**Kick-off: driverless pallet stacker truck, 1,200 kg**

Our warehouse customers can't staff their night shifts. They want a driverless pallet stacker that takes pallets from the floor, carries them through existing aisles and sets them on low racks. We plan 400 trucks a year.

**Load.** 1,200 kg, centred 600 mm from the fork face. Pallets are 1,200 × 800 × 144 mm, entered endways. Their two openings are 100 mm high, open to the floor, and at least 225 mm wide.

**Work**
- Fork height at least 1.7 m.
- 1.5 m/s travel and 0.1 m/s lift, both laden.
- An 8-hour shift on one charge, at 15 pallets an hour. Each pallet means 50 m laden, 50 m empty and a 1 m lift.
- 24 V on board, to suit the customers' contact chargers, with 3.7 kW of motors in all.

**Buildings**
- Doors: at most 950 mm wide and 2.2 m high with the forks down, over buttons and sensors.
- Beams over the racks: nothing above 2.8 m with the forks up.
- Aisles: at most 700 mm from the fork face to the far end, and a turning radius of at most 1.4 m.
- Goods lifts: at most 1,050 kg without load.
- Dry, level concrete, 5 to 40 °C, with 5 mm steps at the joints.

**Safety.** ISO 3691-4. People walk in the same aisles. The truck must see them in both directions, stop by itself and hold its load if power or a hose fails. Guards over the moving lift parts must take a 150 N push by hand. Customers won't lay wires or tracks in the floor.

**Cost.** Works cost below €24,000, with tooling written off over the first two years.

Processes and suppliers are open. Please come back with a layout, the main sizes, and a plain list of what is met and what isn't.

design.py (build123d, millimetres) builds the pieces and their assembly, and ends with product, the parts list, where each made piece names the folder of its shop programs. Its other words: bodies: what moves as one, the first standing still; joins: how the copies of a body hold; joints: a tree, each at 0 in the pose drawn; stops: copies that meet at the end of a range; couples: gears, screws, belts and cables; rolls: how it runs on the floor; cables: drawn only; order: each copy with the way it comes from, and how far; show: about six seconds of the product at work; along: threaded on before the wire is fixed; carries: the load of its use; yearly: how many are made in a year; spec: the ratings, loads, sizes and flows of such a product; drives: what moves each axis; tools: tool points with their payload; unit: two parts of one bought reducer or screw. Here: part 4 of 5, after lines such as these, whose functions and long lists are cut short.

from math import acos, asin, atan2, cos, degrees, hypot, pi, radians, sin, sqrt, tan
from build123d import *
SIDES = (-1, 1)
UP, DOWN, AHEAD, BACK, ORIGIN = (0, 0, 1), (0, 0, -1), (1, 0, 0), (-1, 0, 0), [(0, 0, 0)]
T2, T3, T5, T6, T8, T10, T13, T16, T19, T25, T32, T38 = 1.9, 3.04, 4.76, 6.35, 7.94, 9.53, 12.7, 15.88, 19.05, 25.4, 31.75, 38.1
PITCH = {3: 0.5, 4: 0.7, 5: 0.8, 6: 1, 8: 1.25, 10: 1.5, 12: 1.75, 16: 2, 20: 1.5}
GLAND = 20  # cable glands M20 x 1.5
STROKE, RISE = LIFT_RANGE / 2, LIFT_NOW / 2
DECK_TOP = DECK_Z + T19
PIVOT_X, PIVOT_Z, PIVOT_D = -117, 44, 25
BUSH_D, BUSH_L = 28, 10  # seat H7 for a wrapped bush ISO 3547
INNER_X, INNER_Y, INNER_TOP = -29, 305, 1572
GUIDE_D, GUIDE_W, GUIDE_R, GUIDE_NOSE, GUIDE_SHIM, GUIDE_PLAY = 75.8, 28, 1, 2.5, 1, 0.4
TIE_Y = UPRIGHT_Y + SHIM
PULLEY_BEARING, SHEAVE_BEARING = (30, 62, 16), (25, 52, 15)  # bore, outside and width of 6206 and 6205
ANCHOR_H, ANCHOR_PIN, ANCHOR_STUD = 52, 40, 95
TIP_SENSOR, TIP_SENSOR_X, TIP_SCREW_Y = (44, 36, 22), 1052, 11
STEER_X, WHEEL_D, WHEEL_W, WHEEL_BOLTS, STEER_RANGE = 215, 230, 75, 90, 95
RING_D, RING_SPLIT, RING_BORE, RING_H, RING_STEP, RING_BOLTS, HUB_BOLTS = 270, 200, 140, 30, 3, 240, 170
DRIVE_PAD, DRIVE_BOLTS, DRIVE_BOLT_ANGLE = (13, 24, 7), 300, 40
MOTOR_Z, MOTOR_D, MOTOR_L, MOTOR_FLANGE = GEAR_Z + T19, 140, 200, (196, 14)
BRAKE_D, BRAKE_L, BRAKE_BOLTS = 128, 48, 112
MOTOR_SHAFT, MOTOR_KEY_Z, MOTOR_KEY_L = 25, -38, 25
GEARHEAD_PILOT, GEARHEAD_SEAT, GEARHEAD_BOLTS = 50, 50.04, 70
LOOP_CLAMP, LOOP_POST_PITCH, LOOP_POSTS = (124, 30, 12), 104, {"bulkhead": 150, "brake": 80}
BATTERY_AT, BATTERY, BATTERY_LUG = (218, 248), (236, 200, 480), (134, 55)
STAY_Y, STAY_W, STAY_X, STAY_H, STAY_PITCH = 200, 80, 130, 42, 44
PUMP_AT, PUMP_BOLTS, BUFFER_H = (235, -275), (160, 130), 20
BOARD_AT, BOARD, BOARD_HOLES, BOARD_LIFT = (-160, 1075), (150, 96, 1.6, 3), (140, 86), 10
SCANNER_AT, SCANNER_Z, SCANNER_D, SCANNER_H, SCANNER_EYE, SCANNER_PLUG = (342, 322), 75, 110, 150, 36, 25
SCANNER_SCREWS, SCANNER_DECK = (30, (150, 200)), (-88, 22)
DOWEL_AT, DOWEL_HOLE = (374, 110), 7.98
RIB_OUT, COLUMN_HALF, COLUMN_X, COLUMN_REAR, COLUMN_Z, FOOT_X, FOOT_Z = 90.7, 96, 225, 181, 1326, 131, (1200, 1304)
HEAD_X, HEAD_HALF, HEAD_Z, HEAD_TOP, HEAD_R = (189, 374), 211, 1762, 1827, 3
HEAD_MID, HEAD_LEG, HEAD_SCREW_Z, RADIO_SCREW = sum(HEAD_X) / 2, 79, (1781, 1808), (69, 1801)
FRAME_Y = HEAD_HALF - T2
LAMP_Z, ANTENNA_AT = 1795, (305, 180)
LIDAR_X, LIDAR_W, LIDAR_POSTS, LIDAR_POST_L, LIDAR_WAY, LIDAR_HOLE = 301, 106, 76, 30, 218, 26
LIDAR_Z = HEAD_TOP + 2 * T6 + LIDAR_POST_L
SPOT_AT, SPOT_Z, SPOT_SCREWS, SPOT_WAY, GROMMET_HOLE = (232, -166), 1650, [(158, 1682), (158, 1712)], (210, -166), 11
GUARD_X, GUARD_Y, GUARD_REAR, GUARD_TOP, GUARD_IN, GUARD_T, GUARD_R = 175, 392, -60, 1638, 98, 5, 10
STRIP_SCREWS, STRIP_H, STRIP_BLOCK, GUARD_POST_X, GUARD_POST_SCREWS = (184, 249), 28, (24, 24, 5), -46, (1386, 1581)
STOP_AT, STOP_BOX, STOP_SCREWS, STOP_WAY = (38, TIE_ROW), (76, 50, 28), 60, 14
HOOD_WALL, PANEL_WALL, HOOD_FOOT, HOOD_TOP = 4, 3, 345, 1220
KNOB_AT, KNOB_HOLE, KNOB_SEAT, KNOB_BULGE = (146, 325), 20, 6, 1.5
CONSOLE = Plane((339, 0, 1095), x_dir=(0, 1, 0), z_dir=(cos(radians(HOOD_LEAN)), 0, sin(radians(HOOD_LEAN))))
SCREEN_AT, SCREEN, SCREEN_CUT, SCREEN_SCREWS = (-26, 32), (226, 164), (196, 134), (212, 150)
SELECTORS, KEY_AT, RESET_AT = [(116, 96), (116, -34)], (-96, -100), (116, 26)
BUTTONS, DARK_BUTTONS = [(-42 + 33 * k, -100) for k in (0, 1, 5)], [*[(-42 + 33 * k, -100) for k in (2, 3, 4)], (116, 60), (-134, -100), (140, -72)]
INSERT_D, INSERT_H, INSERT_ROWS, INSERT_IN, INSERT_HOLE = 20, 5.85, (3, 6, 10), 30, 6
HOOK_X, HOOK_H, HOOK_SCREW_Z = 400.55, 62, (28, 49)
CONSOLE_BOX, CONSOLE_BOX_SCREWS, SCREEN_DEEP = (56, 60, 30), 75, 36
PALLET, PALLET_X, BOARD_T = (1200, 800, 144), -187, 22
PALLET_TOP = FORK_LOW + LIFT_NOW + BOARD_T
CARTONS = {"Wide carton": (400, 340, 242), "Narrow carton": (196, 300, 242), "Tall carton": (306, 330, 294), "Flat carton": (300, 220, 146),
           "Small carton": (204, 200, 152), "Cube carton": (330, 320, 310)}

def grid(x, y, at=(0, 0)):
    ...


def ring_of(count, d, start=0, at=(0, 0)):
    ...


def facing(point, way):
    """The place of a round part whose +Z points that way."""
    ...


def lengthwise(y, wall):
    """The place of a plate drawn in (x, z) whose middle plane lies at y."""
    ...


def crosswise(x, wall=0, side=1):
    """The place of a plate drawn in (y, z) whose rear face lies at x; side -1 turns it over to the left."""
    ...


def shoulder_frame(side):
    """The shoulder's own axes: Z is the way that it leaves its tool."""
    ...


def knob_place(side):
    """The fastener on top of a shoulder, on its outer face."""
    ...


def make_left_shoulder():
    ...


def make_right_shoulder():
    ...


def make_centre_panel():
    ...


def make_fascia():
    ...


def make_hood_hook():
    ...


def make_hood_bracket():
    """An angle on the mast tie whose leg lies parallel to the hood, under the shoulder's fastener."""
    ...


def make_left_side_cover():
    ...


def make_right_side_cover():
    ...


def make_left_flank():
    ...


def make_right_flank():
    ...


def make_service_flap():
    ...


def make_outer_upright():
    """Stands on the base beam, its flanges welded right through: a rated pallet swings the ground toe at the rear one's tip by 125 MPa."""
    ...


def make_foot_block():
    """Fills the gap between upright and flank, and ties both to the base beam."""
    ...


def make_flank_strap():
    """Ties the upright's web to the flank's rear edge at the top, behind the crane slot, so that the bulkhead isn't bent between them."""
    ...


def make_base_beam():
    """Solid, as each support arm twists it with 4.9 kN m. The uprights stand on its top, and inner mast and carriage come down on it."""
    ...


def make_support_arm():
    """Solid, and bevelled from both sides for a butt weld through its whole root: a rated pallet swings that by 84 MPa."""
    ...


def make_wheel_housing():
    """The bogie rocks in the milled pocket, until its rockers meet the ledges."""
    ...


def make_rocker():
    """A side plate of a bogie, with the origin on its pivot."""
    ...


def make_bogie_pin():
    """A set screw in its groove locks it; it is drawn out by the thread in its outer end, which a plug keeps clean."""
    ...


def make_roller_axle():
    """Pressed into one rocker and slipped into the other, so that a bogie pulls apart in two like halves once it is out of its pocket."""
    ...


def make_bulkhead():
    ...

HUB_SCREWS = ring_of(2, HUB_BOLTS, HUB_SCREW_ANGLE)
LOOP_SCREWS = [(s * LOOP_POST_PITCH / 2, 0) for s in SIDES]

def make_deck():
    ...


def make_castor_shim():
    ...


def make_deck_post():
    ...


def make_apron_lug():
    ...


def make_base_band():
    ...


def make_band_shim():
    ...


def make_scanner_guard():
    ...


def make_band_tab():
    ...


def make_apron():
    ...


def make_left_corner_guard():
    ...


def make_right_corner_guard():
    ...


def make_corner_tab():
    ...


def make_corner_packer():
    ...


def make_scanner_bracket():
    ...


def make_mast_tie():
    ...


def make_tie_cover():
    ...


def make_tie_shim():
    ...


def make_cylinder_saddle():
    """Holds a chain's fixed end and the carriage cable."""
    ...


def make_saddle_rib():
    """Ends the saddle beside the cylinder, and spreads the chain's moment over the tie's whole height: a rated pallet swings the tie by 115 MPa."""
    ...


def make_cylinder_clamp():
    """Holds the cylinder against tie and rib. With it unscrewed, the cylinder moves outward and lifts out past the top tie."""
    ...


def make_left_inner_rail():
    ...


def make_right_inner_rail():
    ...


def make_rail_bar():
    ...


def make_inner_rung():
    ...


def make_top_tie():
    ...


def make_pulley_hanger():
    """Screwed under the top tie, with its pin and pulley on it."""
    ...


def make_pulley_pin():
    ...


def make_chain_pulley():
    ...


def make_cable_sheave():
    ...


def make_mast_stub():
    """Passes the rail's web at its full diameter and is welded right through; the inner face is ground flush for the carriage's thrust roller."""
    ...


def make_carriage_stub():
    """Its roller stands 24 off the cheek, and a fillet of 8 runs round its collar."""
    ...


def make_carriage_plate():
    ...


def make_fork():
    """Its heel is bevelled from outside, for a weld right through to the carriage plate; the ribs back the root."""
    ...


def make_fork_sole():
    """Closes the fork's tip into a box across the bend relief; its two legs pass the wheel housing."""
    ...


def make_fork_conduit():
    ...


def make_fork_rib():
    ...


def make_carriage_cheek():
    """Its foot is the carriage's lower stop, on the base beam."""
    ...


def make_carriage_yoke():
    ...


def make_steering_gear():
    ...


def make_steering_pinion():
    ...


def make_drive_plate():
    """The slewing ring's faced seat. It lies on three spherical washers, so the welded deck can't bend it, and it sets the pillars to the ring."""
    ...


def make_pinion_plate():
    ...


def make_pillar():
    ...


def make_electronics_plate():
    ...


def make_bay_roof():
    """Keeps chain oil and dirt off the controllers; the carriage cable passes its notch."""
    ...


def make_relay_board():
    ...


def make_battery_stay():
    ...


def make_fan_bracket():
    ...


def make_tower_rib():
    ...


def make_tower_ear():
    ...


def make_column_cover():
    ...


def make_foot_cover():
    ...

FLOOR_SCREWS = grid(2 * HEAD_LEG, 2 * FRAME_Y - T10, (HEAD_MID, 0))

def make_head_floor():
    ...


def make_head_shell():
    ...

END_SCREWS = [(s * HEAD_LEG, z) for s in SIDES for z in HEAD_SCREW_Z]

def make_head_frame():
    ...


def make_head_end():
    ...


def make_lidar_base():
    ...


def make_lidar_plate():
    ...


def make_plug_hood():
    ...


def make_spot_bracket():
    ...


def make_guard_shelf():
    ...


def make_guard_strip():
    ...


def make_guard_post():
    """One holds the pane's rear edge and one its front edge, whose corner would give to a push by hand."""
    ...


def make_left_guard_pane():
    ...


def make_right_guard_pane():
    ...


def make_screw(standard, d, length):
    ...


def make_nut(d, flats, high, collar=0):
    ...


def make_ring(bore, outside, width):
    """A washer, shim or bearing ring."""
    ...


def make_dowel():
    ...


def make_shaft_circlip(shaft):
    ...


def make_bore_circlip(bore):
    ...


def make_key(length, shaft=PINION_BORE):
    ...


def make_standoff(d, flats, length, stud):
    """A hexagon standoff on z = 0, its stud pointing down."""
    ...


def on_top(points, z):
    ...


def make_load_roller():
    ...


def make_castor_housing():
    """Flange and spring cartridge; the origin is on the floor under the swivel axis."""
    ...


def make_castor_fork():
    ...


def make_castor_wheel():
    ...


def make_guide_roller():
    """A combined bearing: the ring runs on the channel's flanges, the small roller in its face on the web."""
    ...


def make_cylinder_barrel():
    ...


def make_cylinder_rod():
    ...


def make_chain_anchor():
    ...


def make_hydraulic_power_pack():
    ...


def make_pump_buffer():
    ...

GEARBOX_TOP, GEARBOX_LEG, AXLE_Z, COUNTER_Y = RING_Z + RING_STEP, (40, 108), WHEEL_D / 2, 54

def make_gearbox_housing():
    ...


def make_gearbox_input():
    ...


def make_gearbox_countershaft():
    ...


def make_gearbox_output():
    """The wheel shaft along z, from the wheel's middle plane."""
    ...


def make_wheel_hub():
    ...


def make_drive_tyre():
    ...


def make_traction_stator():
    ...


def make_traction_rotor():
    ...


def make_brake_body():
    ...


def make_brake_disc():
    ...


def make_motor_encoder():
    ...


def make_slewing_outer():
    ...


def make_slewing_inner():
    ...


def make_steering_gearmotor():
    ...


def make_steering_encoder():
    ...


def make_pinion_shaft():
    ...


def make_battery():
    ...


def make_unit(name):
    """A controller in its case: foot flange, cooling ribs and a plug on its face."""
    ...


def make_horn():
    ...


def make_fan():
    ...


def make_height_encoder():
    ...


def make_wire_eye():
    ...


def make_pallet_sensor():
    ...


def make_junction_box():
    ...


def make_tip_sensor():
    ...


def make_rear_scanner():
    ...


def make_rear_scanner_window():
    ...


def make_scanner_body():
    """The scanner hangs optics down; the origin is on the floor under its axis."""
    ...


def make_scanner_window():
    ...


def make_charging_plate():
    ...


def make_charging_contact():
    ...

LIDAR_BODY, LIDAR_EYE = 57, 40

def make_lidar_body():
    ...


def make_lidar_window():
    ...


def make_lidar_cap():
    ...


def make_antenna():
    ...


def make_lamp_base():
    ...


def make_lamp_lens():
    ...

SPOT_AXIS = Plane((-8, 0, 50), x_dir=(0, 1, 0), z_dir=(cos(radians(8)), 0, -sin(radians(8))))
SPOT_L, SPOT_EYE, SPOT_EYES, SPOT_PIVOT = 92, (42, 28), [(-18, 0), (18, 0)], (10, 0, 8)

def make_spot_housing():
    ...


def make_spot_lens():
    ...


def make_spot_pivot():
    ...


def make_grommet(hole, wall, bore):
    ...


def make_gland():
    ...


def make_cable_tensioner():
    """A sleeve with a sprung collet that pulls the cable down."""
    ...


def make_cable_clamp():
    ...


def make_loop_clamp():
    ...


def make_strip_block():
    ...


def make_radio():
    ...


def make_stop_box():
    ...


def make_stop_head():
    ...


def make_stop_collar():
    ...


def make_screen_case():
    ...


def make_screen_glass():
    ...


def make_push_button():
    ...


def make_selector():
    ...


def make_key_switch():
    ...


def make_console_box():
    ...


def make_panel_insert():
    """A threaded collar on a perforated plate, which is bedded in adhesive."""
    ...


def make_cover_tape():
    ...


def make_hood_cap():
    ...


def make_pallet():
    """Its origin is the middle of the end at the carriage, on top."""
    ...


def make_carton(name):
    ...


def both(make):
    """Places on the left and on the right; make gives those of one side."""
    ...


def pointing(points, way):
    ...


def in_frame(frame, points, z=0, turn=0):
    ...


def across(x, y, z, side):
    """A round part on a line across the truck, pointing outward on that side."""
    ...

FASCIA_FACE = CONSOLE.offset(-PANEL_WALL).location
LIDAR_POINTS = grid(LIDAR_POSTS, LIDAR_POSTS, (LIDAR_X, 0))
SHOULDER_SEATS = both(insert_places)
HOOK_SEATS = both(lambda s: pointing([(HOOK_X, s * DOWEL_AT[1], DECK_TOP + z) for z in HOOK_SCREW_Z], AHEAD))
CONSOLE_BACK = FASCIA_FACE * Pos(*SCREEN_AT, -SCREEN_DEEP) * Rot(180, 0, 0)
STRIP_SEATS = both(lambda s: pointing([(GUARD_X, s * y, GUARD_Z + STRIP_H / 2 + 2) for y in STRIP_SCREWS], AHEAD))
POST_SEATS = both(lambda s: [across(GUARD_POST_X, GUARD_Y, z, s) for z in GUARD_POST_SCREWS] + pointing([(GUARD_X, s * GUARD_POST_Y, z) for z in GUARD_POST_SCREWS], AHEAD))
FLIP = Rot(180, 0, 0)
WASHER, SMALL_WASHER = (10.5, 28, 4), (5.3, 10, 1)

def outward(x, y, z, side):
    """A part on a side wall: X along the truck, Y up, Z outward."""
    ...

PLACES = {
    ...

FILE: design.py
    "Head frame": both(lambda s: lengthwise(s * (FRAME_Y - T10 / 2), T10) * Pos(HEAD_MID, 0)),

    "Head screw": pointing(on_top(FLOOR_SCREWS, HEAD_Z - T5), DOWN),
    "Head end": both(lambda s: outward(HEAD_MID, FRAME_Y, 0, s)),
    "Head end screw": both(lambda s: in_frame(outward(HEAD_MID, HEAD_HALF, 0, s), END_SCREWS)),
    "Status lamp": both(lambda s: outward(HEAD_MID, HEAD_HALF, LAMP_Z, s)),
    "Status lamp lens": both(lambda s: outward(HEAD_MID, HEAD_HALF + 10, LAMP_Z, s)),
    "Lamp nut": both(lambda s: outward(HEAD_MID, FRAME_Y, LAMP_Z, s) * FLIP),
    "Antenna": both(lambda s: Pos(ANTENNA_AT[0], s * ANTENNA_AT[1], HEAD_TOP)),
    "Antenna nut": both(lambda s: Pos(ANTENNA_AT[0], s * ANTENNA_AT[1], HEAD_TOP - T3) * FLIP),
    "Radio": [crosswise(HEAD_X[1] - T3, 0, -1) * Pos(0, RADIO_SCREW[1])],
    "Radio screw": both(lambda s: facing((HEAD_X[1], s * RADIO_SCREW[0], RADIO_SCREW[1]), AHEAD)),
    "Lidar base": [Pos(LIDAR_X, 0, HEAD_TOP)],
    "Plug hood": [Pos(LIDAR_WAY + 2, 0, HEAD_TOP + T6)],
    "Lidar post": pointing(on_top(LIDAR_POINTS, LIDAR_Z - T6), DOWN),
    "Lidar screw": pointing(on_top(LIDAR_POINTS, HEAD_TOP - T3), DOWN),
    "Lidar plate": [Pos(LIDAR_X, 0, LIDAR_Z - T6)],
    "Navigation lidar": [Pos(LIDAR_X, 0, LIDAR_Z)],
    "Navigation lidar window": [Pos(LIDAR_X, 0, LIDAR_Z + LIDAR_BODY)],
    "Navigation lidar cap": [Pos(LIDAR_X, 0, LIDAR_Z + LIDAR_BODY + LIDAR_EYE)],
    "Spot bracket": [Pos()],
    "Spot bracket screw": [across(x, RIB_OUT + T6, z, -1) for x, z in SPOT_SCREWS],
    "Warning spot": [Pos(*SPOT_AT, SPOT_Z)],
    "Warning spot lens": in_frame(Pos(*SPOT_AT, SPOT_Z) * SPOT_AXIS.location, SPOT_EYES, SPOT_L - 6),
    "Spot pivot": [Pos(*SPOT_AT, SPOT_Z) * facing(SPOT_PIVOT, (0, 1, 0))],
    "Spot screw": [facing((*SPOT_AT, SPOT_Z - T6), DOWN)],
    "Left guard pane": [Pos()],
    "Right guard pane": [Pos()],
    "Strip block": [place * Pos(0, 0, GUARD_T + T5) for place in STRIP_SEATS[::2]],
    "Strip block screw": [place * Pos(0, 0, GUARD_T + T5 + STRIP_BLOCK[2]) for place in STRIP_SEATS[::2]],
    "Guard screw": [place * Pos(0, 0, GUARD_T + T5) for place in STRIP_SEATS[1::2]],
    "Guard post screw": [place * Pos(0, 0, GUARD_T + T10) for place in POST_SEATS],
    "Guard washer": [place * FLIP for place in STRIP_SEATS + POST_SEATS],
    "Guard nut": [place * Pos(0, 0, -1.6) * FLIP for place in STRIP_SEATS + POST_SEATS],
    "Emergency stop box": both(lambda s: outward(STOP_AT[0], TIE_Y + T8, STOP_AT[1], s) * Rot(0, 0, 90 + 90 * s)),
    "Emergency stop collar": both(lambda s: across(STOP_AT[0], TIE_Y + T8 + STOP_BOX[2], STOP_AT[1], s)),
    "Emergency stop button": both(lambda s: across(STOP_AT[0], TIE_Y + T8 + STOP_BOX[2] + 5, STOP_AT[1], s)),
    "Stop box screw": both(lambda s: [across(STOP_AT[0] + k * STOP_SCREWS / 2, TIE_Y + T8 + STOP_BOX[2] - 5, STOP_AT[1], s) for k in SIDES]),
    "Left shoulder": [shoulder_frame(-1).location],
    "Right shoulder": [shoulder_frame(1).location],
    "Centre panel": [CONSOLE.location],
    "Panel insert": SHOULDER_SEATS + HOOK_SEATS,
    "Panel washer": [place * Pos(0, 0, -wall) * FLIP for seats, wall in ((SHOULDER_SEATS, HOOD_WALL), (HOOK_SEATS, T3)) for place in seats],
    "Shoulder screw": [place * Pos(0, 0, -HOOD_WALL - SMALL_WASHER[2]) * FLIP for place in SHOULDER_SEATS],
    "Hook screw": [place * Pos(0, 0, -T3 - SMALL_WASHER[2]) * FLIP for place in HOOK_SEATS],
    "Hood hook": both(lambda s: Pos(HOOK_X, s * DOWEL_AT[1], DECK_TOP)),
    "Hood cushion": both(lambda s: knob_place(s) * Pos(0, 0, -HOOD_WALL - KNOB_SEAT)),
    "Hood cap": both(knob_place),
    "Hood screw": both(lambda s: knob_place(s) * Pos(0, 0, 4)),
    "Fascia": [FASCIA_FACE * Pos(0, 0, -T3)],
    "Touchscreen": in_frame(FASCIA_FACE, [SCREEN_AT]),
    "Touchscreen glass": in_frame(FASCIA_FACE, [SCREEN_AT], 8),
    "Screen screw": in_frame(FASCIA_FACE, grid(*SCREEN_SCREWS, SCREEN_AT), -T3, 180),
    "Selector switch": in_frame(FASCIA_FACE, SELECTORS),
    "Key switch": in_frame(FASCIA_FACE, [KEY_AT]),
    "Selector nut": in_frame(FASCIA_FACE, [*SELECTORS, KEY_AT], -T3, 180),
    "Console box": [CONSOLE_BACK],
    "Console box screw": in_frame(CONSOLE_BACK, [(s * CONSOLE_BOX_SCREWS / 2, 0) for s in SIDES], 4),
    "Lit button": in_frame(FASCIA_FACE, BUTTONS),
    "Black button": in_frame(FASCIA_FACE, DARK_BUTTONS),
    "Reset button": in_frame(FASCIA_FACE, [RESET_AT]),
    "Button nut": in_frame(FASCIA_FACE, [*BUTTONS, *DARK_BUTTONS, RESET_AT], -T3, 180),
    "Pallet": [Pos(PALLET_X, 0, PALLET_TOP)],
    "Wide carton": [Pos(x, y, PALLET_TOP) for x, y in ((-397, -205), (-818, -205), (-405, 210))],
    "Narrow carton": [Pos(-1122, -225, PALLET_TOP)],
    "Cube carton": [Pos(x, 220, PALLET_TOP) for x in (-772, -1112)],
    "Tall carton": [Pos(-672, -165, PALLET_TOP + CARTONS["Wide carton"][2])],
    "Flat carton": [Pos(-346, -220, PALLET_TOP + CARTONS["Wide carton"][2])],
    "Small carton": [Pos(-979, -230, PALLET_TOP + CARTONS["Wide carton"][2])],
}

# Set screws, plugs and posts, and the screws of wheel, motor, brake, drive plate, slewing ring, pillars, gearheads, castors, cylinders, hangers and tower go in with medium thread lock.
SCREWS = {
    "Pinion set screw": ("ISO4026", 6, 8),
    "Axle set screw": ("ISO4026", 6, 12),
    "Bogie pin plug": ("ISO4026", 8, 10),
    "Board screw": ("ISO4762", 3, 6),
    "Screen screw": ("ISO4762", 4, 10),
    **dict.fromkeys(["Encoder screw", "Cable clamp screw", "Console box screw"], ("ISO4762", 4, 12)),
    "Stop box screw": ("ISO4762", 4, 30),
    "Fan screw": ("ISO4762", 4, 35),
    "Controller screw": ("ISO4762", 5, 10),
    **dict.fromkeys(["Scanner screw", "Pallet sensor screw", "Head screw"], ("ISO4762", 5, 12)),
    "Fan bracket screw": ("ISO4762", 6, 10),
    **dict.fromkeys(["Electronics plate screw", "Height encoder screw", "Rear scanner screw", "Spot bracket screw"], ("ISO4762", 6, 16)),
    **dict.fromkeys(["Gearhead screw", "Charging plate screw", "Lidar screw"], ("ISO4762", 6, 20)),
    "Brake screw": ("ISO4762", 6, 60),
    **dict.fromkeys(["Stay screw", "Spot screw"], ("ISO4762", 8, 16)),
    **dict.fromkeys(["Scanner bracket screw", "Battery screw"], ("ISO4762", 8, 20)),
    "Loop clamp screw": ("ISO4762", 8, 25),
    "Castor bolt": ("ISO4762", 8, 35),
    "Gearbox screw": ("ISO4762", 8, 60),
    "Steering stop": ("ISO4762", 10, 16),
    "Tie bolt": ("ISO4762", 10, 20),
    "Wheel bolt": ("ISO4762", 10, 30),
    "Slewing ring bolt": ("ISO4762", 10, 35),
    "Band bolt": ("ISO4762", 10, 45),
    "Motor bolt": ("ISO4762", 10, 80),
    "Pillar bolt": ("ISO4762", 10, 100),
    "Cylinder foot screw": ("ISO4762", 12, 35),
    "Drive plate bolt": ("ISO4762", 12, 40),
    **dict.fromkeys(["Rod screw", "Hanger screw"], ("ISO10642", 12, 60)),
    **dict.fromkeys(["Head end screw", "Flap screw"], ("ISO7380", 4, 10)),
    "Band tab screw": ("ISO7380", 6, 16),
    "Tip sensor screw": ("ISO7380", 4, 12),
    "Hook screw": ("ISO7380", 5, 8),
    **dict.fromkeys(["Cover screw", "Radio screw", "Shoulder screw"], ("ISO7380", 5, 10)),
    **dict.fromkeys(["Guard screw", "Hood screw"], ("ISO7380", 6, 20)),
    **dict.fromkeys(["Guard post screw", "Strip block screw"], ("ISO7380", 6, 25)),
    **dict.fromkeys(["Apron screw", "Tower bolt"], ("ISO7380", 8, 16)),
    "Flank screw": ("ISO7380", 8, 25),
    "Clamp bolt": ("ISO7380", 10, 25),
}


def copies(name, piece=None):
    """The piece at each of its places; a screw is made from its size."""
    piece = piece or make_screw(*SCREWS[name])
    return [place * piece for place in PLACES[name]]


if __name__ == "__main__":
    assembly = Compound(children=[
        *copies("Base beam", make_base_beam()),  # Base beam
        *copies("Outer upright", make_outer_upright()),  # Outer upright
        *copies("Foot block", make_foot_block()),  # Foot block
        *copies("Flank strap", make_flank_strap()),  # Flank strap
        *copies("Support arm", make_support_arm()),  # Support arm
        *copies("Wheel housing", make_wheel_housing()),  # Wheel housing
        *copies("Bulkhead", make_bulkhead()),  # Bulkhead
        *copies("Bay roof", make_bay_roof()),  # Bay roof
        *copies("Deck", make_deck()),  # Deck
        *copies("Left flank", make_left_flank()),  # Left flank
        *copies("Right flank", make_right_flank()),  # Right flank
        *copies("Deck post", make_deck_post()),  # Deck post
        *copies("Apron lug", make_apron_lug()),  # Apron lug
        *copies("Hood dowel", make_dowel()),  # Hood dowel
        *copies("Steering stop"),  # Steering stop
        *copies("Load roller", make_load_roller()),  # Load roller
        *copies("Roller bearing outer ring", make_ring(29.3, 47, 14)),  # Roller bearing outer ring
        *copies("Roller bearing inner ring", make_ring(20, 28.6, 14)),  # Roller bearing inner ring
        *copies("Roller shim", make_ring(20, 28, 2)),  # Roller shim
        *copies("Roller axle", make_roller_axle()),  # Roller axle
        *copies("Rocker", make_rocker()),  # Rocker
        *copies("Rocker bush", make_ring(PIVOT_D, BUSH_D, BUSH_L)),  # Rocker bush
        *copies("Bogie pin", make_bogie_pin()),  # Bogie pin
        *copies("Bogie pin plug"),  # Bogie pin plug
        *copies("Axle set screw"),  # Axle set screw
        *copies("Castor shim", make_castor_shim()),  # Castor shim
        *copies("Castor housing", make_castor_housing()),  # Castor housing
        *copies("Castor fork", make_castor_fork()),  # Castor fork
        *copies("Castor wheel", make_castor_wheel()),  # Castor wheel
        *copies("Castor bolt"),  # Castor bolt
        *copies("Scanner bracket", make_scanner_bracket()),  # Scanner bracket
        *copies("Safety scanner", make_scanner_body()),  # Safety scanner
        *copies("Safety scanner window", make_scanner_window()),  # Safety scanner window
        *copies("Scanner screw"),  # Scanner screw
        *copies("Scanner bracket screw"),  # Scanner bracket screw
        *copies("Base band", make_base_band()),  # Base band
        *copies("Band tab", make_band_tab()),  # Band tab
        *copies("Band tab screw"),  # Band tab screw
        *copies("Band shim", make_band_shim()),  # Band shim
        *copies("Scanner guard", make_scanner_guard()),  # Scanner guard
        *copies("Band bolt"),  # Band bolt
        *copies("Left corner guard", make_left_corner_guard()),  # Left corner guard
        *copies("Right corner guard", make_right_corner_guard()),  # Right corner guard
        *copies("Corner packer", make_corner_packer()),  # Corner packer
        *copies("Corner tab", make_corner_tab()),  # Corner tab
        *copies("Flank screw"),  # Flank screw
        *copies("Apron", make_apron()),  # Apron
        *copies("Apron screw"),  # Apron screw
        *copies("Spherical washer", make_ring(*DRIVE_PAD)),  # Spherical washer
        *copies("Drive plate", make_drive_plate()),  # Drive plate
        *copies("Drive plate bolt"),  # Drive plate bolt
        *copies("Ring dowel", make_dowel()),  # Ring dowel
        *copies("Slewing ring outer", make_slewing_outer()),  # Slewing ring outer
        *copies("Slewing ring inner", make_slewing_inner()),  # Slewing ring inner
        *copies("Slewing ring bolt"),  # Slewing ring bolt
        *copies("Gearbox housing", make_gearbox_housing()),  # Gearbox housing
        *copies("Gearbox input", make_gearbox_input()),  # Gearbox input
        *copies("Gearbox countershaft", make_gearbox_countershaft()),  # Gearbox countershaft
        *copies("Gearbox output", make_gearbox_output()),  # Gearbox output
        *copies("Wheel hub", make_wheel_hub()),  # Wheel hub
        *copies("Drive tyre", make_drive_tyre()),  # Drive tyre
        *copies("Wheel bolt"),  # Wheel bolt
        *copies("Steering gear", make_steering_gear()),  # Steering gear
        *copies("Gearbox screw"),  # Gearbox screw
        *copies("Traction motor stator", make_traction_stator()),  # Traction motor stator
        *copies("Traction motor rotor", make_traction_rotor()),  # Traction motor rotor
        *copies("Motor bolt"),  # Motor bolt
        *copies("Motor key", make_key(MOTOR_KEY_L, MOTOR_SHAFT)),  # Motor key
        *copies("Brake key", make_key(18)),  # Brake key
        *copies("Brake disc", make_brake_disc()),  # Brake disc
        *copies("Brake body", make_brake_body()),  # Brake body
        *copies("Brake screw"),  # Brake screw
        *copies("Traction encoder", make_motor_encoder()),  # Traction encoder
        *copies("Encoder screw"),  # Encoder screw
        *copies("Long loop post", make_standoff(8, 13, LOOP_POSTS["bulkhead"], 10)),  # Long loop post
        *copies("Short loop post", make_standoff(8, 13, LOOP_POSTS["brake"], 10)),  # Short loop post
        *copies("Loop clamp", make_loop_clamp()),  # Loop clamp
        *copies("Loop clamp screw"),  # Loop clamp screw
        *copies("Pillar", make_pillar()),  # Pillar
        *copies("Pinion plate", make_pinion_plate()),  # Pinion plate
        *copies("Pillar bolt"),  # Pillar bolt
        *copies("Pillar washer", make_ring(*WASHER)),  # Pillar washer
        *copies("Steering gearmotor", make_steering_gearmotor()),  # Steering gearmotor
        *copies("Steering gearmotor shaft", make_pinion_shaft()),  # Steering gearmotor shaft
        *copies("Steering encoder", make_steering_encoder()),  # Steering encoder
        *copies("Steering encoder shaft", make_pinion_shaft()),  # Steering encoder shaft
        *copies("Gearhead screw"),  # Gearhead screw
        *copies("Pinion key", make_key(28)),  # Pinion key
        *copies("Steering pinion", make_steering_pinion()),  # Steering pinion
        *copies("Pinion set screw"),  # Pinion set screw
        *copies("Lift cylinder barrel", make_cylinder_barrel()),  # Lift cylinder barrel
        *copies("Lift cylinder rod", make_cylinder_rod()),  # Lift cylinder rod
        *copies("Cylinder foot screw"),  # Cylinder foot screw
        *copies("Rod screw"),  # Rod screw
        *copies("Mast tie", make_mast_tie()),  # Mast tie
        *copies("Tie shim", make_tie_shim()),  # Tie shim
        *copies("Tie bolt"),  # Tie bolt
        *copies("Guard shelf", make_guard_shelf()),  # Guard shelf
        *copies("Guard strip", make_guard_strip()),  # Guard strip
        *copies("Guard post", make_guard_post()),  # Guard post
        *copies("Hood bracket", make_hood_bracket()),  # Hood bracket
        *copies("Tie cover", make_tie_cover()),  # Tie cover
        *copies("Cylinder saddle", make_cylinder_saddle()),  # Cylinder saddle
        *copies("Saddle rib", make_saddle_rib()),  # Saddle rib
        *copies("Cylinder clamp", make_cylinder_clamp()),  # Cylinder clamp
        *copies("Clamp bolt"),  # Clamp bolt
        *copies("Left inner rail", make_left_inner_rail()),  # Left inner rail
        *copies("Right inner rail", make_right_inner_rail()),  # Right inner rail
        *copies("Rail bar", make_rail_bar()),  # Rail bar
        *copies("Inner rung", make_inner_rung()),  # Inner rung
        *copies("Top tie", make_top_tie()),  # Top tie
        *copies("Pulley hanger", make_pulley_hanger()),  # Pulley hanger
        *copies("Hanger screw"),  # Hanger screw
        *copies("Mast stub", make_mast_stub()),  # Mast stub
        *copies("Mast shim", make_ring(30.1, 42, GUIDE_SHIM)),  # Mast shim
        *copies("Mast roller", make_guide_roller()),  # Mast roller
        *copies("Pulley pin", make_pulley_pin()),  # Pulley pin
        *copies("Chain pulley", make_chain_pulley()),  # Chain pulley
        *copies("Pulley bearing outer ring", make_ring(40.7, *PULLEY_BEARING[1:])),  # Pulley bearing outer ring
        *copies("Pulley bearing inner ring", make_ring(PULLEY_BEARING[0], 40, PULLEY_BEARING[2])),  # Pulley bearing inner ring
        *copies("Pulley circlip", make_shaft_circlip(PULLEY_BEARING[0])),  # Pulley circlip
        *copies("Pulley bore circlip", make_bore_circlip(PULLEY_BEARING[1])),  # Pulley bore circlip
        *copies("Cable sheave", make_cable_sheave()),  # Cable sheave
        *copies("Sheave bearing outer ring", make_ring(34.3, *SHEAVE_BEARING[1:])),  # Sheave bearing outer ring
        *copies("Sheave bearing inner ring", make_ring(SHEAVE_BEARING[0], 33.6, SHEAVE_BEARING[2])),  # Sheave bearing inner ring
        *copies("Sheave circlip", make_shaft_circlip(SHEAVE_BEARING[0])),  # Sheave circlip
        *copies("Sheave bore circlip", make_bore_circlip(SHEAVE_BEARING[1])),  # Sheave bore circlip
        *copies("Chain anchor", make_chain_anchor()),  # Chain anchor
        *copies("Anchor nut", make_nut(16, 24, 14.8)),  # Anchor nut
        *copies("Anchor lock nut", make_nut(16, 24, 8)),  # Anchor lock nut
        *copies("Anchor jam nut", make_nut(16, 24, 8)),  # Anchor jam nut
        *copies("Carriage plate", make_carriage_plate()),  # Carriage plate
        *copies("Fork", make_fork()),  # Fork
        *copies("Fork sole", make_fork_sole()),  # Fork sole
        *copies("Fork conduit", make_fork_conduit()),  # Fork conduit
        *copies("Fork tip sensor", make_tip_sensor()),  # Fork tip sensor
        *copies("Tip sensor screw"),  # Tip sensor screw
        *copies("Fork rib", make_fork_rib()),  # Fork rib
        *copies("Carriage cheek", make_carriage_cheek()),  # Carriage cheek
        *copies("Carriage yoke", make_carriage_yoke()),  # Carriage yoke
        *copies("Carriage stub", make_carriage_stub()),  # Carriage stub
        *copies("Carriage shim", make_ring(30.1, 42, GUIDE_SHIM)),  # Carriage shim
        *copies("Carriage roller", make_guide_roller()),  # Carriage roller
        *copies("Pallet sensor", make_pallet_sensor()),  # Pallet sensor
        *copies("Junction box", make_junction_box()),  # Junction box
        *copies("Pallet sensor screw"),  # Pallet sensor screw
        *copies("Carriage gland", make_gland()),  # Carriage gland
        *copies("Cable tensioner", make_cable_tensioner()),  # Cable tensioner
        *copies("Chassis gland", make_gland()),  # Chassis gland
        *copies("Wire eye", make_wire_eye()),  # Wire eye
        *copies("Height encoder", make_height_encoder()),  # Height encoder
        *copies("Height encoder screw"),  # Height encoder screw
        *copies("Rear safety scanner", make_rear_scanner()),  # Rear safety scanner
        *copies("Rear scanner window", make_rear_scanner_window()),  # Rear scanner window
        *copies("Rear scanner screw"),  # Rear scanner screw
        *copies("Pump buffer", make_pump_buffer()),  # Pump buffer
        *copies("Hydraulic power pack", make_hydraulic_power_pack()),  # Hydraulic power pack
        *copies("Pump nut", make_nut(8, 13, 6.8, 2.4)),  # Pump nut
        *copies("Battery", make_battery()),  # Battery
        *copies("Battery screw"),  # Battery screw
        *copies("Battery stay", make_battery_stay()),  # Battery stay
        *copies("Stay screw"),  # Stay screw
        *copies("Electronics plate", make_electronics_plate()),  # Electronics plate
        *copies("Electronics plate screw"),  # Electronics plate screw
        *copies("Navigation computer", make_unit("Navigation computer")),  # Navigation computer
        *copies("Network switch", make_unit("Network switch")),  # Network switch
        *copies("Safety controller", make_unit("Safety controller")),  # Safety controller
        *copies("Voltage converter", make_unit("Voltage converter")),  # Voltage converter
        *copies("Steering controller", make_unit("Steering controller")),  # Steering controller
        *copies("Main fuse", make_unit("Main fuse")),  # Main fuse
        *copies("Pump controller", make_unit("Pump controller")),  # Pump controller
        *copies("Traction inverter", make_unit("Traction inverter")),  # Traction inverter
        *copies("Main contactor", make_unit("Main contactor")),  # Main contactor
        *copies("Branch fuses", make_unit("Branch fuses")),  # Branch fuses
        *copies("Safety relay", make_unit("Safety relay")),  # Safety relay
        *copies("Console socket", make_unit("Console socket")),  # Console socket
        *copies("Controller screw"),  # Controller screw
        *copies("Board standoff", make_standoff(3, 5.5, BOARD_LIFT, 6)),  # Board standoff
        *copies("Relay board", make_relay_board()),  # Relay board
        *copies("Board screw"),  # Board screw
        *copies("Horn", make_horn()),  # Horn
        *copies("Fan bracket", make_fan_bracket()),  # Fan bracket
        *copies("Fan bracket screw"),  # Fan bracket screw
        *copies("Fan", make_fan()),  # Fan
        *copies("Fan screw"),  # Fan screw
        *copies("Fan nut", make_nut(4, 7, 3.2)),  # Fan nut
        *copies("Cover tape", make_cover_tape()),  # Cover tape
        *copies("Left side cover", make_left_side_cover()),  # Left side cover
        *copies("Right side cover", make_right_side_cover()),  # Right side cover
        *copies("Charging plate", make_charging_plate()),  # Charging plate
        *copies("Plus contact", make_charging_contact()),  # Plus contact
        *copies("Minus contact", make_charging_contact()),  # Minus contact
        *copies("Charging plate screw"),  # Charging plate screw
        *copies("Service flap", make_service_flap()),  # Service flap
        *copies("Flap screw"),  # Flap screw
        *copies("Tower rib", make_tower_rib()),  # Tower rib
        *copies("Tower ear", make_tower_ear()),  # Tower ear
        *copies("Tower bolt"),  # Tower bolt
        *copies("Head floor", make_head_floor()),  # Head floor
        *copies("Grommet", make_grommet(GROMMET_HOLE, T5, 5.2)),  # Grommet
        *copies("Cable clamp", make_cable_clamp()),  # Cable clamp
        *copies("Cable clamp screw"),  # Cable clamp screw
        *copies("Lidar grommet", make_grommet(LIDAR_HOLE, T3 + T6, 20)),  # Lidar grommet
        *copies("Column cover", make_column_cover()),  # Column cover
        *copies("Foot cover", make_foot_cover()),  # Foot cover
        *copies("Cover screw"),  # Cover screw
        *copies("Head shell", make_head_shell()),  # Head shell
        *copies("Head frame", make_head_frame()),  # Head frame
        *copies("Head screw"),  # Head screw
        *copies("Head end", make_head_end()),  # Head end
        *copies("Head end screw"),  # Head end screw
        *copies("Status lamp", make_lamp_base()),  # Status lamp
        *copies("Status lamp lens", make_lamp_lens()),  # Status lamp lens
        *copies("Lamp nut", make_nut(16, 22, 5)),  # Lamp nut
        *copies("Antenna", make_antenna()),  # Antenna
        *copies("Antenna nut", make_nut(16, 22, 5)),  # Antenna nut
        *copies("Radio", make_radio()),  # Radio
        *copies("Radio screw"),  # Radio screw
        *copies("Lidar base", make_lidar_base()),  # Lidar base
        *copies("Plug hood", make_plug_hood()),  # Plug hood
        *copies("Lidar post", make_standoff(6, 10, LIDAR_POST_L, 15)),  # Lidar post
        *copies("Lidar screw"),  # Lidar screw
        *copies("Lidar plate", make_lidar_plate()),  # Lidar plate
        *copies("Navigation lidar", make_lidar_body()),  # Navigation lidar
        *copies("Navigation lidar window", make_lidar_window()),  # Navigation lidar window
        *copies("Navigation lidar cap", make_lidar_cap()),  # Navigation lidar cap
        *copies("Spot bracket", make_spot_bracket()),  # Spot bracket
        *copies("Spot bracket screw"),  # Spot bracket screw
        *copies("Warning spot", make_spot_housing()),  # Warning spot
        *copies("Warning spot lens", make_spot_lens()),  # Warning spot lens
        *copies("Spot pivot", make_spot_pivot()),  # Spot pivot
        *copies("Spot screw"),  # Spot screw
        *copies("Left guard pane", make_left_guard_pane()),  # Left guard pane
        *copies("Right guard pane", make_right_guard_pane()),  # Right guard pane
        *copies("Strip block", make_strip_block()),  # Strip block
        *copies("Strip block screw"),  # Strip block screw
        *copies("Guard screw"),  # Guard screw
        *copies("Guard post screw"),  # Guard post screw
        *copies("Guard washer", make_ring(6.4, 12, 1.6)),  # Guard washer
        *copies("Guard nut", make_nut(6, 10, 5.2, 1.8)),  # Guard nut
        *copies("Emergency stop box", make_stop_box()),  # Emergency stop box
        *copies("Emergency stop collar", make_stop_collar()),  # Emergency stop collar
        *copies("Emergency stop button", make_stop_head()),  # Emergency stop button
        *copies("Stop box screw"),  # Stop box screw
        *copies("Left shoulder", make_left_shoulder()),  # Left shoulder
        *copies("Right shoulder", make_right_shoulder()),  # Right shoulder
        *copies("Centre panel", make_centre_panel()),  # Centre panel
        *copies("Panel insert", make_panel_insert()),  # Panel insert
        *copies("Panel washer", make_ring(*SMALL_WASHER)),  # Panel washer
        *copies("Shoulder screw"),  # Shoulder screw
        *copies("Hook screw"),  # Hook screw
        *copies("Hood hook", make_hood_hook()),  # Hood hook
        *copies("Hood cushion", make_ring(15.2, 30, KNOB_SEAT)),  # Hood cushion
        *copies("Hood cap", make_hood_cap()),  # Hood cap
        *copies("Hood screw"),  # Hood screw
        *copies("Fascia", make_fascia()),  # Fascia
        *copies("Touchscreen", make_screen_case()),  # Touchscreen
        *copies("Touchscreen glass", make_screen_glass()),  # Touchscreen glass
        *copies("Screen screw"),  # Screen screw
        *copies("Selector switch", make_selector()),  # Selector switch
        *copies("Key switch", make_key_switch()),  # Key switch
        *copies("Console box", make_console_box()),  # Console box
        *copies("Console box screw"),  # Console box screw
        *copies("Selector nut", make_nut(22, 26, 5)),  # Selector nut
        *copies("Lit button", make_push_button()),  # Lit button
        *copies("Black button", make_push_button()),  # Black button
        *copies("Reset button", make_push_button()),  # Reset button
        *copies("Button nut", make_nut(19, 22, 3)),  # Button nut
        *copies("Pallet", make_pallet()),  # Pallet
        *copies("Wide carton", make_carton("Wide carton")),  # Wide carton
        *copies("Narrow carton", make_carton("Narrow carton")),  # Narrow carton
        *copies("Cube carton", make_carton("Cube carton")),  # Cube carton
        *copies("Tall carton", make_carton("Tall carton")),  # Tall carton
        *copies("Flat carton", make_carton("Flat carton")),  # Flat carton
        *copies("Small carton", make_carton("Small carton")),  # Small carton
    ])


# ================================================================ the product
def every(*names):
    return [f"{name}-{k + 1}" for name in names for k in range(len(PLACES[name]))]


def half(side, *names):
    """The copies of one side, of pieces that both sides have."""
    return [copy for name in names for copy in every(name)[(side > 0) * len(PLACES[name]) // 2:][:len(PLACES[name]) // 2]]


def made(material, finish, *names):
    return {name: {"folder": name.lower().replace(" ", "_"), "material": material, "finish": finish} for name in names}


def bought(title, material, finish, grams, *threads, **more):
    return {"bought": title, "material": material, "finish": finish, "grams": grams, **({"threads": [t for group in threads for t in group]} if threads else {}), **more}


def thread(points, way, d, depth, male=False, pitch=None):
    return [{"male": male, "d": d, "pitch": pitch or PITCH[d], "from": list(p), "to": [a + depth * b for a, b in zip(p, way)]} for p in points]


GREY, DARK, WHITE, ORANGE = "#d2d4d3 paint", "#55595c paint", "#f1f2f1 paint", "#ff8a00 plastic"
BLACK, STEEL, S235, S355 = "black plastic", "steel", "mild steel S235", "structural steel S355"
GEARBOX = "helical-bevel wheel gearbox 24:1, 300 N m, keyed hollow input, stop lug, oil bath, tapered roller bearings"
TRACTION = "AC traction motor 24 V 1.1 kW, 3.2 N m at 3300 rpm"
BRAKE = "spring-applied brake 8 N m, 24 V, bore 20, with varistor for fast engagement"
SLEWING = "four-point slewing ring bearing 140 x 270 x 33, sealed, with a dowel hole and a dowel slot"
GEARMOTOR = "brushless steering motor 24 V 400 W with encoder and planetary gearbox 50:1, 57 N m at 60 rpm"
ANGLE = "absolute multiturn safety encoder, CANopen, with bearing flange"
RAM = "hydraulic plunger cylinder 35 x 920, single-acting, 210 bar, with burst valve"
POWER_PACK = "hydraulic power pack 24 V 2.2 kW, gear pump 6.6 l/min, relief valve 175 bar, check valve, proportional lowering valve, 3 l tank"
CASTOR = "sprung swivel castor 125 x 50 polyurethane, 500 kg, 12 mm of spring travel, adjustable preload"  # 0.6 kN as set and 1 kN fully in, which leaves 4.8 kN and more on the drive wheel
DRIVE_WHEEL = "polyurethane drive wheel 230 x 75 on an iron hub, 1200 kg"
PULLEY_BALLS = "deep-groove ball bearing 6206-2RS, 30 x 62 x 16"
GUIDE = "combined bearing 76 x 28 with side-thrust roller, graded to leave 0.4 in its track"
SCANNER = "safety laser scanner 275 deg, 24 V 7 W"
REAR = "compact safety laser scanner 270 deg, 24 V 5 W"
LIDAR = "navigation lidar 360 deg, 24 V 10 W, Ethernet"
STOP = "emergency stop station, twist release, 2 NC"
CHARGING = "charging contact plate, two poles, 150 A"
DISPLAY = "touchscreen 10 inch, 24 V 8 W"
LAMP, SPOT = "LED status lamp 24 V 2 W, M16 stud", "blue LED warning spot 24 V 8 W"
BUTTON_THREAD = thread(ORIGIN, DOWN, 19, 16, True, 1)
STUD = dict(male=True, pitch=1.5)

PIECES = {
    **made(S355, GREY, "Base beam", "Outer upright", "Foot block", "Flank strap", "Support arm", "Left inner rail", "Right inner rail", "Rail bar", "Inner rung", "Mast stub", "Carriage stub", "Fork rib", "Carriage cheek"),
    **made(S235, GREY, "Bulkhead", "Bay roof", "Deck", "Left flank", "Right flank", "Deck post", "Apron lug", "Apron", "Service flap", "Top tie", "Carriage plate", "Carriage yoke", "Fork", "Fork sole", "Fork conduit", "Tower rib", "Tower ear", "Head floor"),
    **made("cast steel", GREY, "Wheel housing"),
    **made(S235, DARK, "Base band", "Band tab", "Scanner guard", "Left corner guard", "Right corner guard", "Corner packer", "Corner tab"),
    **made(S355, "#37393b paint", "Guard shelf", "Guard post", "Pulley hanger"),
    **made(S235, "#37393b paint", "Mast tie", "Guard strip", "Hood bracket", "Tie cover", "Cylinder saddle", "Saddle rib", "Cylinder clamp", "Lidar base", "Plug hood", "Lidar plate", "Spot bracket"),
    **made(S235, WHITE, "Column cover", "Foot cover", "Head shell", "Head frame", "Head end"),
    **made(S235, "zinc steel", "Scanner bracket", "Pinion plate", "Battery stay", "Fan bracket", "Hood hook", "Band shim", "Tie shim", "Castor shim"),
    **made(S355, "zinc steel", "Rocker", "Drive plate"),
    **made("free-cutting steel 11SMnPb30", "zinc steel", "Pillar"),
    **made("alloy steel 42CrMo4", "blackened steel", "Roller axle", "Pulley pin", "Steering pinion"),
    **made("alloy steel 42CrMo4", "zinc steel", "Bogie pin"),
    **made("steel C45", "blackened steel", "Chain pulley", "Cable sheave", "Steering gear"),
    **made("aluminium 5052-H32", "aluminium", "Electronics plate"),
    **made("aluminium 5052-H32", DARK, "Fascia"),
    **made("ABS", ORANGE, "Left shoulder", "Right shoulder", "Left side cover", "Right side cover"),
    **made("ABS", "#dcdedf plastic", "Centre panel"),
    **made("PC", "clear", "Left guard pane", "Right guard pane"),
    **made("FR4", "green", "Relay board"),
    **{name: {"bought": f"{standard} M{d}x{length}"} for name, (standard, d, length) in SCREWS.items()},
    **{name: {"bought": f"ISO7380 M{SCREWS[name][1]}x{SCREWS[name][2]}", "finish": "blackened steel"} for name in ("Apron screw", "Flank screw", "Band tab screw", "Guard screw", "Strip block screw", "Guard post screw", "Hood screw")},
    **dict.fromkeys(["Hood dowel", "Ring dowel"], {"bought": "ISO2338 8x30"}),
    "Pillar washer": bought("hardened heavy washer DIN 6340 10.5 x 28 x 4", "steel C45", "blackened steel", 16),
    "Spherical washer": bought("spherical washer with its cone seat DIN 6319 C and D, 13 x 24 x 7", "case-hardening steel 16MnCr5", "blackened steel", 17),
    "Panel washer": {"bought": "ISO7089 M5"},
    "Roller bearing outer ring": {"bought": "BEARING 6204"},
    "Roller bearing inner ring": {"bought": "BEARING 6204"},
    "Pulley bearing outer ring": bought(PULLEY_BALLS, "bearing steel 100Cr6", STEEL, 140),
    "Pulley bearing inner ring": bought(PULLEY_BALLS, "bearing steel 100Cr6", STEEL, 60),
    "Sheave bearing outer ring": {"bought": "BEARING 6205"},
    "Sheave bearing inner ring": {"bought": "BEARING 6205"},
    "Rocker bush": bought("wrapped composite bush 25 x 28 x 10", "mild steel strip with sintered bronze and PTFE lining", "tin-plated steel", 9.4),
    "Anchor nut": {"bought": "ISO4032 M16"},
    **dict.fromkeys(["Anchor lock nut", "Anchor jam nut"], {"bought": "ISO4035 M16"}),
    **dict.fromkeys(["Lamp nut", "Antenna nut"], bought("panel nut M16 x 1.5", "brass", "nickel", 8, thread(ORIGIN, UP, 16, 5, pitch=1.5))),
    "Pump nut": {"bought": "ISO7040 M8"},
    "Fan nut": {"bought": "ISO4032 M4"},
    "Guard nut": {"bought": "ISO7040 M6"},
    "Guard washer": {"bought": "ISO7089 M6"},
    "Roller shim": bought("shim ring 20 x 28 x 2, steel, DIN 988", STEEL, STEEL, 4.7),
    **dict.fromkeys(["Mast shim", "Carriage shim"], bought("shim ring 30 x 42 x 1, steel, DIN 988, chosen to set the side play", STEEL, STEEL, 5.3)),
    "Grommet": bought("push-in cable grommet 5 x 11 x 5", "rubber EPDM", "black rubber", 1),
    "Lidar grommet": bought("push-in cable grommet 20 x 26 x 9.5", "rubber EPDM", "black rubber", 4),
    "Cable clamp": bought("split cable entry strip with strain relief, seven ways", "PA6", BLACK, 30),
    **dict.fromkeys(["Carriage gland", "Chassis gland"], bought("split cable gland M20 x 1.5, for 6 to 8 mm", "PA6", BLACK, 10, thread(ORIGIN, DOWN, GLAND, 10, True))),
    "Pulley circlip": bought("shaft circlip DIN 471 30 x 1.5, groove 28.6 x 1.6", "spring steel", "blackened spring steel", 3.2, flexible=True),
    "Pulley bore circlip": bought("bore circlip DIN 472 62 x 2, groove 65 x 2.15", "spring steel", "blackened spring steel", 12, flexible=True),
    "Sheave circlip": bought("shaft circlip DIN 471 25 x 1.2, groove 23.9 x 1.3", "spring steel", "blackened spring steel", 1.9, flexible=True),
    "Sheave bore circlip": bought("bore circlip DIN 472 52 x 2, groove 55 x 2.15", "spring steel", "blackened spring steel", 8.8, flexible=True),
    "Loop clamp": bought("split cable clamp with strain relief, six ways", "PA6", BLACK, 45),
    **{name: bought(f"male-female hexagon standoff M8 x {length} + 10, 13 across flats, steel", STEEL, "zinc steel", round(1.1 * length), thread(ORIGIN, DOWN, 8, 10, True), thread([(0, 0, length)], DOWN, 8, 17.6))
       for name, length in zip(("Long loop post", "Short loop post"), LOOP_POSTS.values())},
    "Strip block": bought("square clamp washer 24 x 24 x 5, for M6", "PA6", BLACK, 3),
    "Brake key": bought("parallel key DIN 6885 B 6 x 6 x 18", "steel C45", STEEL, 5),
    "Motor key": bought("parallel key DIN 6885 B 8 x 7 x 25", "steel C45", STEEL, 11),
    "Cable tensioner": bought("spring cable tensioner M20 x 1.5, for 6.5 mm, 40 N over 30 mm of travel", STEEL, "zinc steel", 120, thread(ORIGIN, DOWN, GLAND, 16, True)),
    "Pinion key": bought("parallel key DIN 6885 B 6 x 6 x 28", "steel C45", STEEL, 8),

    "Board standoff": bought("brass board spacer with stud M3, 10 long", "brass", "brass", 2, thread(ORIGIN, DOWN, 3, 6, True), thread([(0, 0, BOARD_LIFT)], DOWN, 3, 6.6)),
    "Lidar post": bought("male-female hexagon standoff M6 x 30 + 15, 10 across flats, steel", STEEL, "zinc steel", 20, thread(ORIGIN, DOWN, 6, 15, True), thread([(0, 0, LIDAR_POST_L)], DOWN, 6, 13.2)),
    "Load roller": bought("polyurethane load roller 80 x 70 on a steel core, seats for 6204 bearings, 700 kg", "polyurethane on steel", "#c8741c plastic", 850),
    "Castor housing": bought(CASTOR, STEEL, "zinc steel", 2600),
    "Castor fork": bought(CASTOR, STEEL, GREY, 1500),
    "Castor wheel": bought(CASTOR, "polyurethane on iron", BLACK, 2000),
    "Mast roller": bought(GUIDE, "bearing steel 100Cr6", STEEL, 850),
    "Carriage roller": bought(GUIDE, "bearing steel 100Cr6", STEEL, 850),
    "Chain anchor": bought("leaf chain anchor bolt M16 x 95 with clevis pin, for BL534", STEEL, "blackened steel", 390, thread(ORIGIN, DOWN, 16, ANCHOR_STUD, True)),
    "Lift cylinder barrel": bought(RAM, STEEL, "black paint", 5200, thread(ORIGIN, UP, 12, 19)),
    "Lift cylinder rod": bought(RAM, STEEL, "chrome", 9600, thread([(0, 0, INNER_TOP - DECK_TOP)], DOWN, 12, 26)),
    "Hydraulic power pack": bought(POWER_PACK, STEEL, "black paint", 20000),
    "Pump buffer": bought("rubber buffer mount 30 x 20 M8, two studs of 18 mm", "rubber NR", "black rubber", 45, thread(ORIGIN, DOWN, 8, 18, True), thread([(0, 0, BUFFER_H)], UP, 8, 18, True)),
    "Slewing ring outer": bought(SLEWING, "bearing steel 100Cr6", STEEL, 5400),
    "Slewing ring inner": bought(SLEWING, "bearing steel 100Cr6", STEEL, 3900),
    "Gearbox housing": bought(GEARBOX, "cast iron", "black paint", 21000, thread(on_top(ring_of(6, HUB_BOLTS), GEARBOX_TOP), DOWN, 10, 18), thread(on_top(HUB_SCREWS, GEARBOX_TOP), DOWN, 8, 16)),
    "Gearbox input": bought(GEARBOX, STEEL, STEEL, 900),
    "Gearbox countershaft": bought(GEARBOX, STEEL, STEEL, 750),
    "Gearbox output": bought(GEARBOX, STEEL, STEEL, 3300, thread(on_top(ring_of(5, WHEEL_BOLTS), 10), UP, 10, 17)),
    "Wheel hub": bought(DRIVE_WHEEL, "cast iron", "black paint", 5600),
    "Drive tyre": bought(DRIVE_WHEEL, "polyurethane", "#c8741c plastic", 1300),
    "Traction motor stator": bought(TRACTION, STEEL, "aluminium", 11500, thread(on_top(ring_of(3, BRAKE_BOLTS, 90), MOTOR_L), DOWN, 6, 15)),
    "Traction motor rotor": bought(TRACTION, STEEL, STEEL, 5500),
    "Brake body": bought(BRAKE, STEEL, "zinc steel", 2350, thread([(s * 36, 0, BRAKE_L) for s in SIDES], DOWN, 4, 10), thread(on_top(LOOP_SCREWS, BRAKE_L), DOWN, 8, 13)),
    "Brake disc": bought(BRAKE, STEEL, "blackened steel", 255),
    "Traction encoder": bought("incremental safety encoder, bearingless, two channels, bore 12", "aluminium", BLACK, 180),
    "Steering gearmotor": bought(GEARMOTOR, STEEL, "black paint", 4300, thread(on_top(ring_of(4, GEARHEAD_BOLTS, 45), 0), UP, 6, 13)),
    "Steering gearmotor shaft": bought(GEARMOTOR, STEEL, STEEL, 260),
    "Steering encoder": bought(ANGLE, "aluminium", "aluminium", 650, thread(on_top(ring_of(4, GEARHEAD_BOLTS, 45), 0), UP, 6, 13)),
    "Steering encoder shaft": bought(ANGLE, STEEL, STEEL, 260),
    "Battery": bought("lithium-ion battery 24 V 160 Ah in a steel case with two lifting eyes, with protection board (BMS), thermistors and plug", STEEL, "#37393b paint", 62000,
                      thread([(STAY_X - BATTERY_AT[0], STAY_Y - BATTERY_AT[1] + s * STAY_PITCH / 2, BATTERY[2]) for s in SIDES], DOWN, 8, 14)),
    "Navigation computer": bought("fanless navigation computer 24 V 35 W", "aluminium", "black anodised aluminium", 1600),
    "Network switch": bought("Ethernet switch, 8 ports, 24 V 4 W", "aluminium", "blue paint", 350),
    "Safety controller": bought("safety controller 24 V 6 W, two channels, with safe speed and position inputs and a monitored brake output of 2 A", "PC", "yellow plastic", 600),
    "Safety relay": bought("safety relay 24 V, two channels, force-guided contacts 6 A, with feedback contact", "PA6-GF30 V0", "yellow plastic", 180),
    "Console socket": bought("keyed hybrid socket, 24 poles and Ethernet, on a terminal block", "PA6-GF30 V0", BLACK, 110),
    "Console box": bought("terminal box with a keyed hybrid plug, 24 poles and Ethernet", "PC", BLACK, 120),
    "Voltage converter": bought("DC-DC converter 24 V to 24 V, 10 A, fused", "aluminium", "aluminium", 500),
    "Steering controller": bought("steering servo controller 24 V 40 A, CANopen, safe torque off, logic supply with precharge", "aluminium", BLACK, 650),
    "Main fuse": bought("main fuse 200 A in a covered holder", "PA6-GF30 V0", BLACK, 180),
    "Branch fuses": bought("two fuses, 40 A and 15 A, in a covered holder", "PA6-GF30 V0", BLACK, 90),
    "Pump controller": bought("pump motor controller 24 V 200 A, CANopen, safe torque off for motor and valve, logic supply with precharge", "aluminium", BLACK, 1200),
    "Traction inverter": bought("traction inverter 24 V 250 A, CANopen, safe torque off, logic supply with precharge", "aluminium", BLACK, 1400),
    "Main contactor": bought("main contactor 24 V 200 A, with mirror contact and varistor", "PA6-GF30 V0", BLACK, 480),
    "Horn": bought("disc horn 24 V 1.5 A, M8 stud", STEEL, "black paint", 260, thread(ORIGIN, DOWN, 8, 10, True)),
    "Fan": bought("axial fan 120 x 120 x 25, 24 V 4 W, 135 m3/h", "PBT-GF30", BLACK, 170),
    "Height encoder": bought("draw-wire safety encoder 2.5 m, absolute, two channels, CANopen Safety", "aluminium", "aluminium", 550),
    "Wire eye": bought("draw-wire end fitting M6", STEEL, "zinc steel", 12, thread(ORIGIN, DOWN, 6, 12, True)),
    "Pallet sensor": bought("photoelectric pallet sensor 24 V", "PBT-GF30", BLACK, 160),
    "Fork tip sensor": bought("photoelectric distance sensor 24 V, 0.05 to 1.5 m, with test input", "PBT-GF30", BLACK, 45, thread([(0, s * TIP_SCREW_Y, 0) for s in SIDES], UP, 4, 9)),
    "Junction box": bought("sensor junction box, four keyed M8 sockets", "PBT-GF30", BLACK, 80),
    "Rear safety scanner": bought(REAR, "aluminium", "yellow paint", 560),
    "Rear scanner window": bought(REAR, "PC", BLACK, 90),
    "Safety scanner": bought(SCANNER, "aluminium", "yellow paint", 1000, thread([(-SCANNER_D / 2, s * SCANNER_SCREWS[0], z) for s in SIDES for z in SCANNER_SCREWS[1]], AHEAD, 5, 9)),
    "Safety scanner window": bought(SCANNER, "PC", BLACK, 150),
    "Charging plate": bought(CHARGING, "PA6-GF30 V0", BLACK, 520),
    "Plus contact": bought(CHARGING, "copper", "copper", 235),
    "Minus contact": bought(CHARGING, "copper", "copper", 235),
    "Navigation lidar": bought(LIDAR, "aluminium", "#26282a paint", 620, thread(on_top(grid(LIDAR_POSTS, LIDAR_POSTS), 0), UP, 6, 11)),
    "Navigation lidar window": bought(LIDAR, "acrylic", "#8c1410 plastic", 120),
    "Navigation lidar cap": bought(LIDAR, "ABS", BLACK, 60),
    "Antenna": bought("WLAN stub antenna, M16 stud", "ASA", BLACK, 70, thread(ORIGIN, DOWN, 16, 14, **STUD)),
    "Radio": bought("WLAN client 24 V 5 W", "aluminium", "aluminium", 300, thread([(s * RADIO_SCREW[0], 0, 0) for s in SIDES], UP, 5, 10)),
    "Status lamp": bought(LAMP, "PC", BLACK, 40, thread(ORIGIN, DOWN, 16, 13, **STUD)),
    "Status lamp lens": bought(LAMP, "PC", "#b4f5b4 plastic", 25),
    "Warning spot": bought(SPOT, "aluminium", "black paint", 520, thread(ORIGIN, UP, 8, 14)),
    "Warning spot lens": bought(SPOT, "PC", "#27376e plastic", 8),
    "Spot pivot": bought(SPOT, STEEL, "zinc steel", 12),
    "Emergency stop box": bought(STOP, "PC", BLACK, 90),
    "Emergency stop collar": bought(STOP, "PC", "#f5a800 plastic", 6),
    "Emergency stop button": bought(STOP, "PC", "red plastic", 14),
    "Touchscreen": bought(DISPLAY, "aluminium", BLACK, 1100, thread(on_top(grid(*SCREEN_SCREWS), 0), UP, 4, 7.6),
                          thread([(s * CONSOLE_BOX_SCREWS / 2, 0, -SCREEN_DEEP) for s in SIDES], UP, 4, 10)),
    "Touchscreen glass": bought(DISPLAY, "glass", "#9a9c9c plastic", 100),
    "Selector switch": bought("panel selector switch 22 mm, 24 V", "PA6", BLACK, 45, thread(ORIGIN, DOWN, 22, 16, **STUD)),
    "Key switch": bought("panel key switch 22 mm, 24 V, with its key", "PA6", BLACK, 60, thread(ORIGIN, DOWN, 22, 16, **STUD)),
    "Selector nut": bought("panel nut M22 x 1.5", "PA6", BLACK, 3, thread(ORIGIN, UP, 22, 5, pitch=1.5)),
    "Lit button": bought("panel push button 19 mm, momentary, raised, lit white 24 V", "stainless steel 304", "white plastic", 22, BUTTON_THREAD),
    "Black button": bought("panel push button 19 mm, momentary, raised, black", "aluminium", BLACK, 18, BUTTON_THREAD),
    "Reset button": bought("panel push button 19 mm, momentary, raised, lit blue 24 V", "stainless steel 304", "#3f9fd0 plastic", 22, BUTTON_THREAD),
    "Button nut": bought("panel nut M19 x 1", "brass", "nickel", 4, thread(ORIGIN, UP, 19, 3, pitch=1)),
    "Panel insert": bought("bonding fastener, M5 collar on a perforated plate 20", STEEL, "zinc steel", 6, thread(ORIGIN, UP, 5, INSERT_H)),
    "Cover tape": bought("acrylic foam tape 25 x 0.8, 170 long", "foam", "grey foam", 3),
    "Hood cushion": bought("rubber washer 15 x 30 x 6", "rubber EPDM", "black rubber", 4),
    "Hood cap": bought("rubber cover fastener 44 with spacer sleeve", "rubber EPDM", "black rubber", 18),
    "Pallet": bought("block pallet 1200 x 800", "pine", "pine", 20000, prop=True),
    **{name: bought("carton {} x {} x {}".format(*size), "card", "#c49662 card", 1000, prop=True) for name, size in CARTONS.items()},
}

HAND = {-1: "left", 1: "right"}
ROLLER_NAMES = [f"{HAND[s]} {end} roller" for s in SIDES for end in ("front", "rear")]
LOAD = every("Pallet", *CARTONS)

BODIES = {
    "chassis": ["Base beam-1"],
    "mast": every("Left inner rail", "Right inner rail", "Rail bar", "Inner rung", "Top tie", "Pulley hanger", "Mast stub", "Mast shim", "Mast roller", "Pulley pin", "Pulley bearing inner ring", "Pulley circlip", "Lift cylinder rod", "Rod screw",
                  "Hanger screw", "Sheave bearing inner ring", "Sheave circlip"),
    "carriage": every("Carriage plate", "Fork", "Fork sole", "Fork rib", "Carriage gland", "Carriage cheek", "Carriage yoke", "Carriage stub", "Carriage shim", "Carriage roller", "Pallet sensor", "Pallet sensor screw", "Wire eye",
                      "Fork conduit", "Fork tip sensor", "Tip sensor screw", "Junction box")
    + half(1, "Chain anchor", "Anchor nut", "Anchor lock nut", "Anchor jam nut") + LOAD,
    **{f"{HAND[s]} pulley": half(s, "Chain pulley", "Pulley bearing outer ring", "Pulley bore circlip") for s in SIDES},
    "sheave": every("Cable sheave", "Sheave bearing outer ring", "Sheave bore circlip"),
    "drive unit": every("Slewing ring inner", "Gearbox housing", "Steering gear", "Gearbox screw", "Traction motor stator", "Motor bolt", "Brake body", "Brake screw", "Traction encoder", "Encoder screw", "Short loop post")
    + half(1, "Loop clamp", "Loop clamp screw"),
    "drive wheel": every("Gearbox output", "Wheel hub", "Drive tyre", "Wheel bolt"),
    "traction rotor": every("Traction motor rotor", "Gearbox input", "Motor key", "Brake key", "Brake disc"),
    "countershaft": every("Gearbox countershaft"),
    "steering pinion": ["Steering gearmotor shaft-1", *half(-1, "Steering pinion", "Pinion key", "Pinion set screw")],
    "encoder pinion": ["Steering encoder shaft-1", *half(1, "Steering pinion", "Pinion key", "Pinion set screw")],
    **{f"{HAND[s]} castor": half(s, "Castor fork") for s in SIDES},
    **{f"{HAND[s]} castor wheel": half(s, "Castor wheel") for s in SIDES},
    **{f"{HAND[s]} bogie": half(s, "Rocker", "Rocker bush", "Roller axle", "Roller shim", "Roller bearing inner ring") for s in SIDES},
    **{name: [f"Load roller-{k + 1}", *[f"Roller bearing outer ring-{2 * k + j}" for j in (1, 2)]] for k, name in enumerate(ROLLER_NAMES)},
}


def hinge(name, on, moves, at, axis, **more):
    return {"name": name, "type": "hinge", "on": on, "moves": moves, "at": list(at), "axis": list(axis), **more}


ACROSS, TRAVEL = (0, 1, 0), [-RISE, STROKE - RISE]
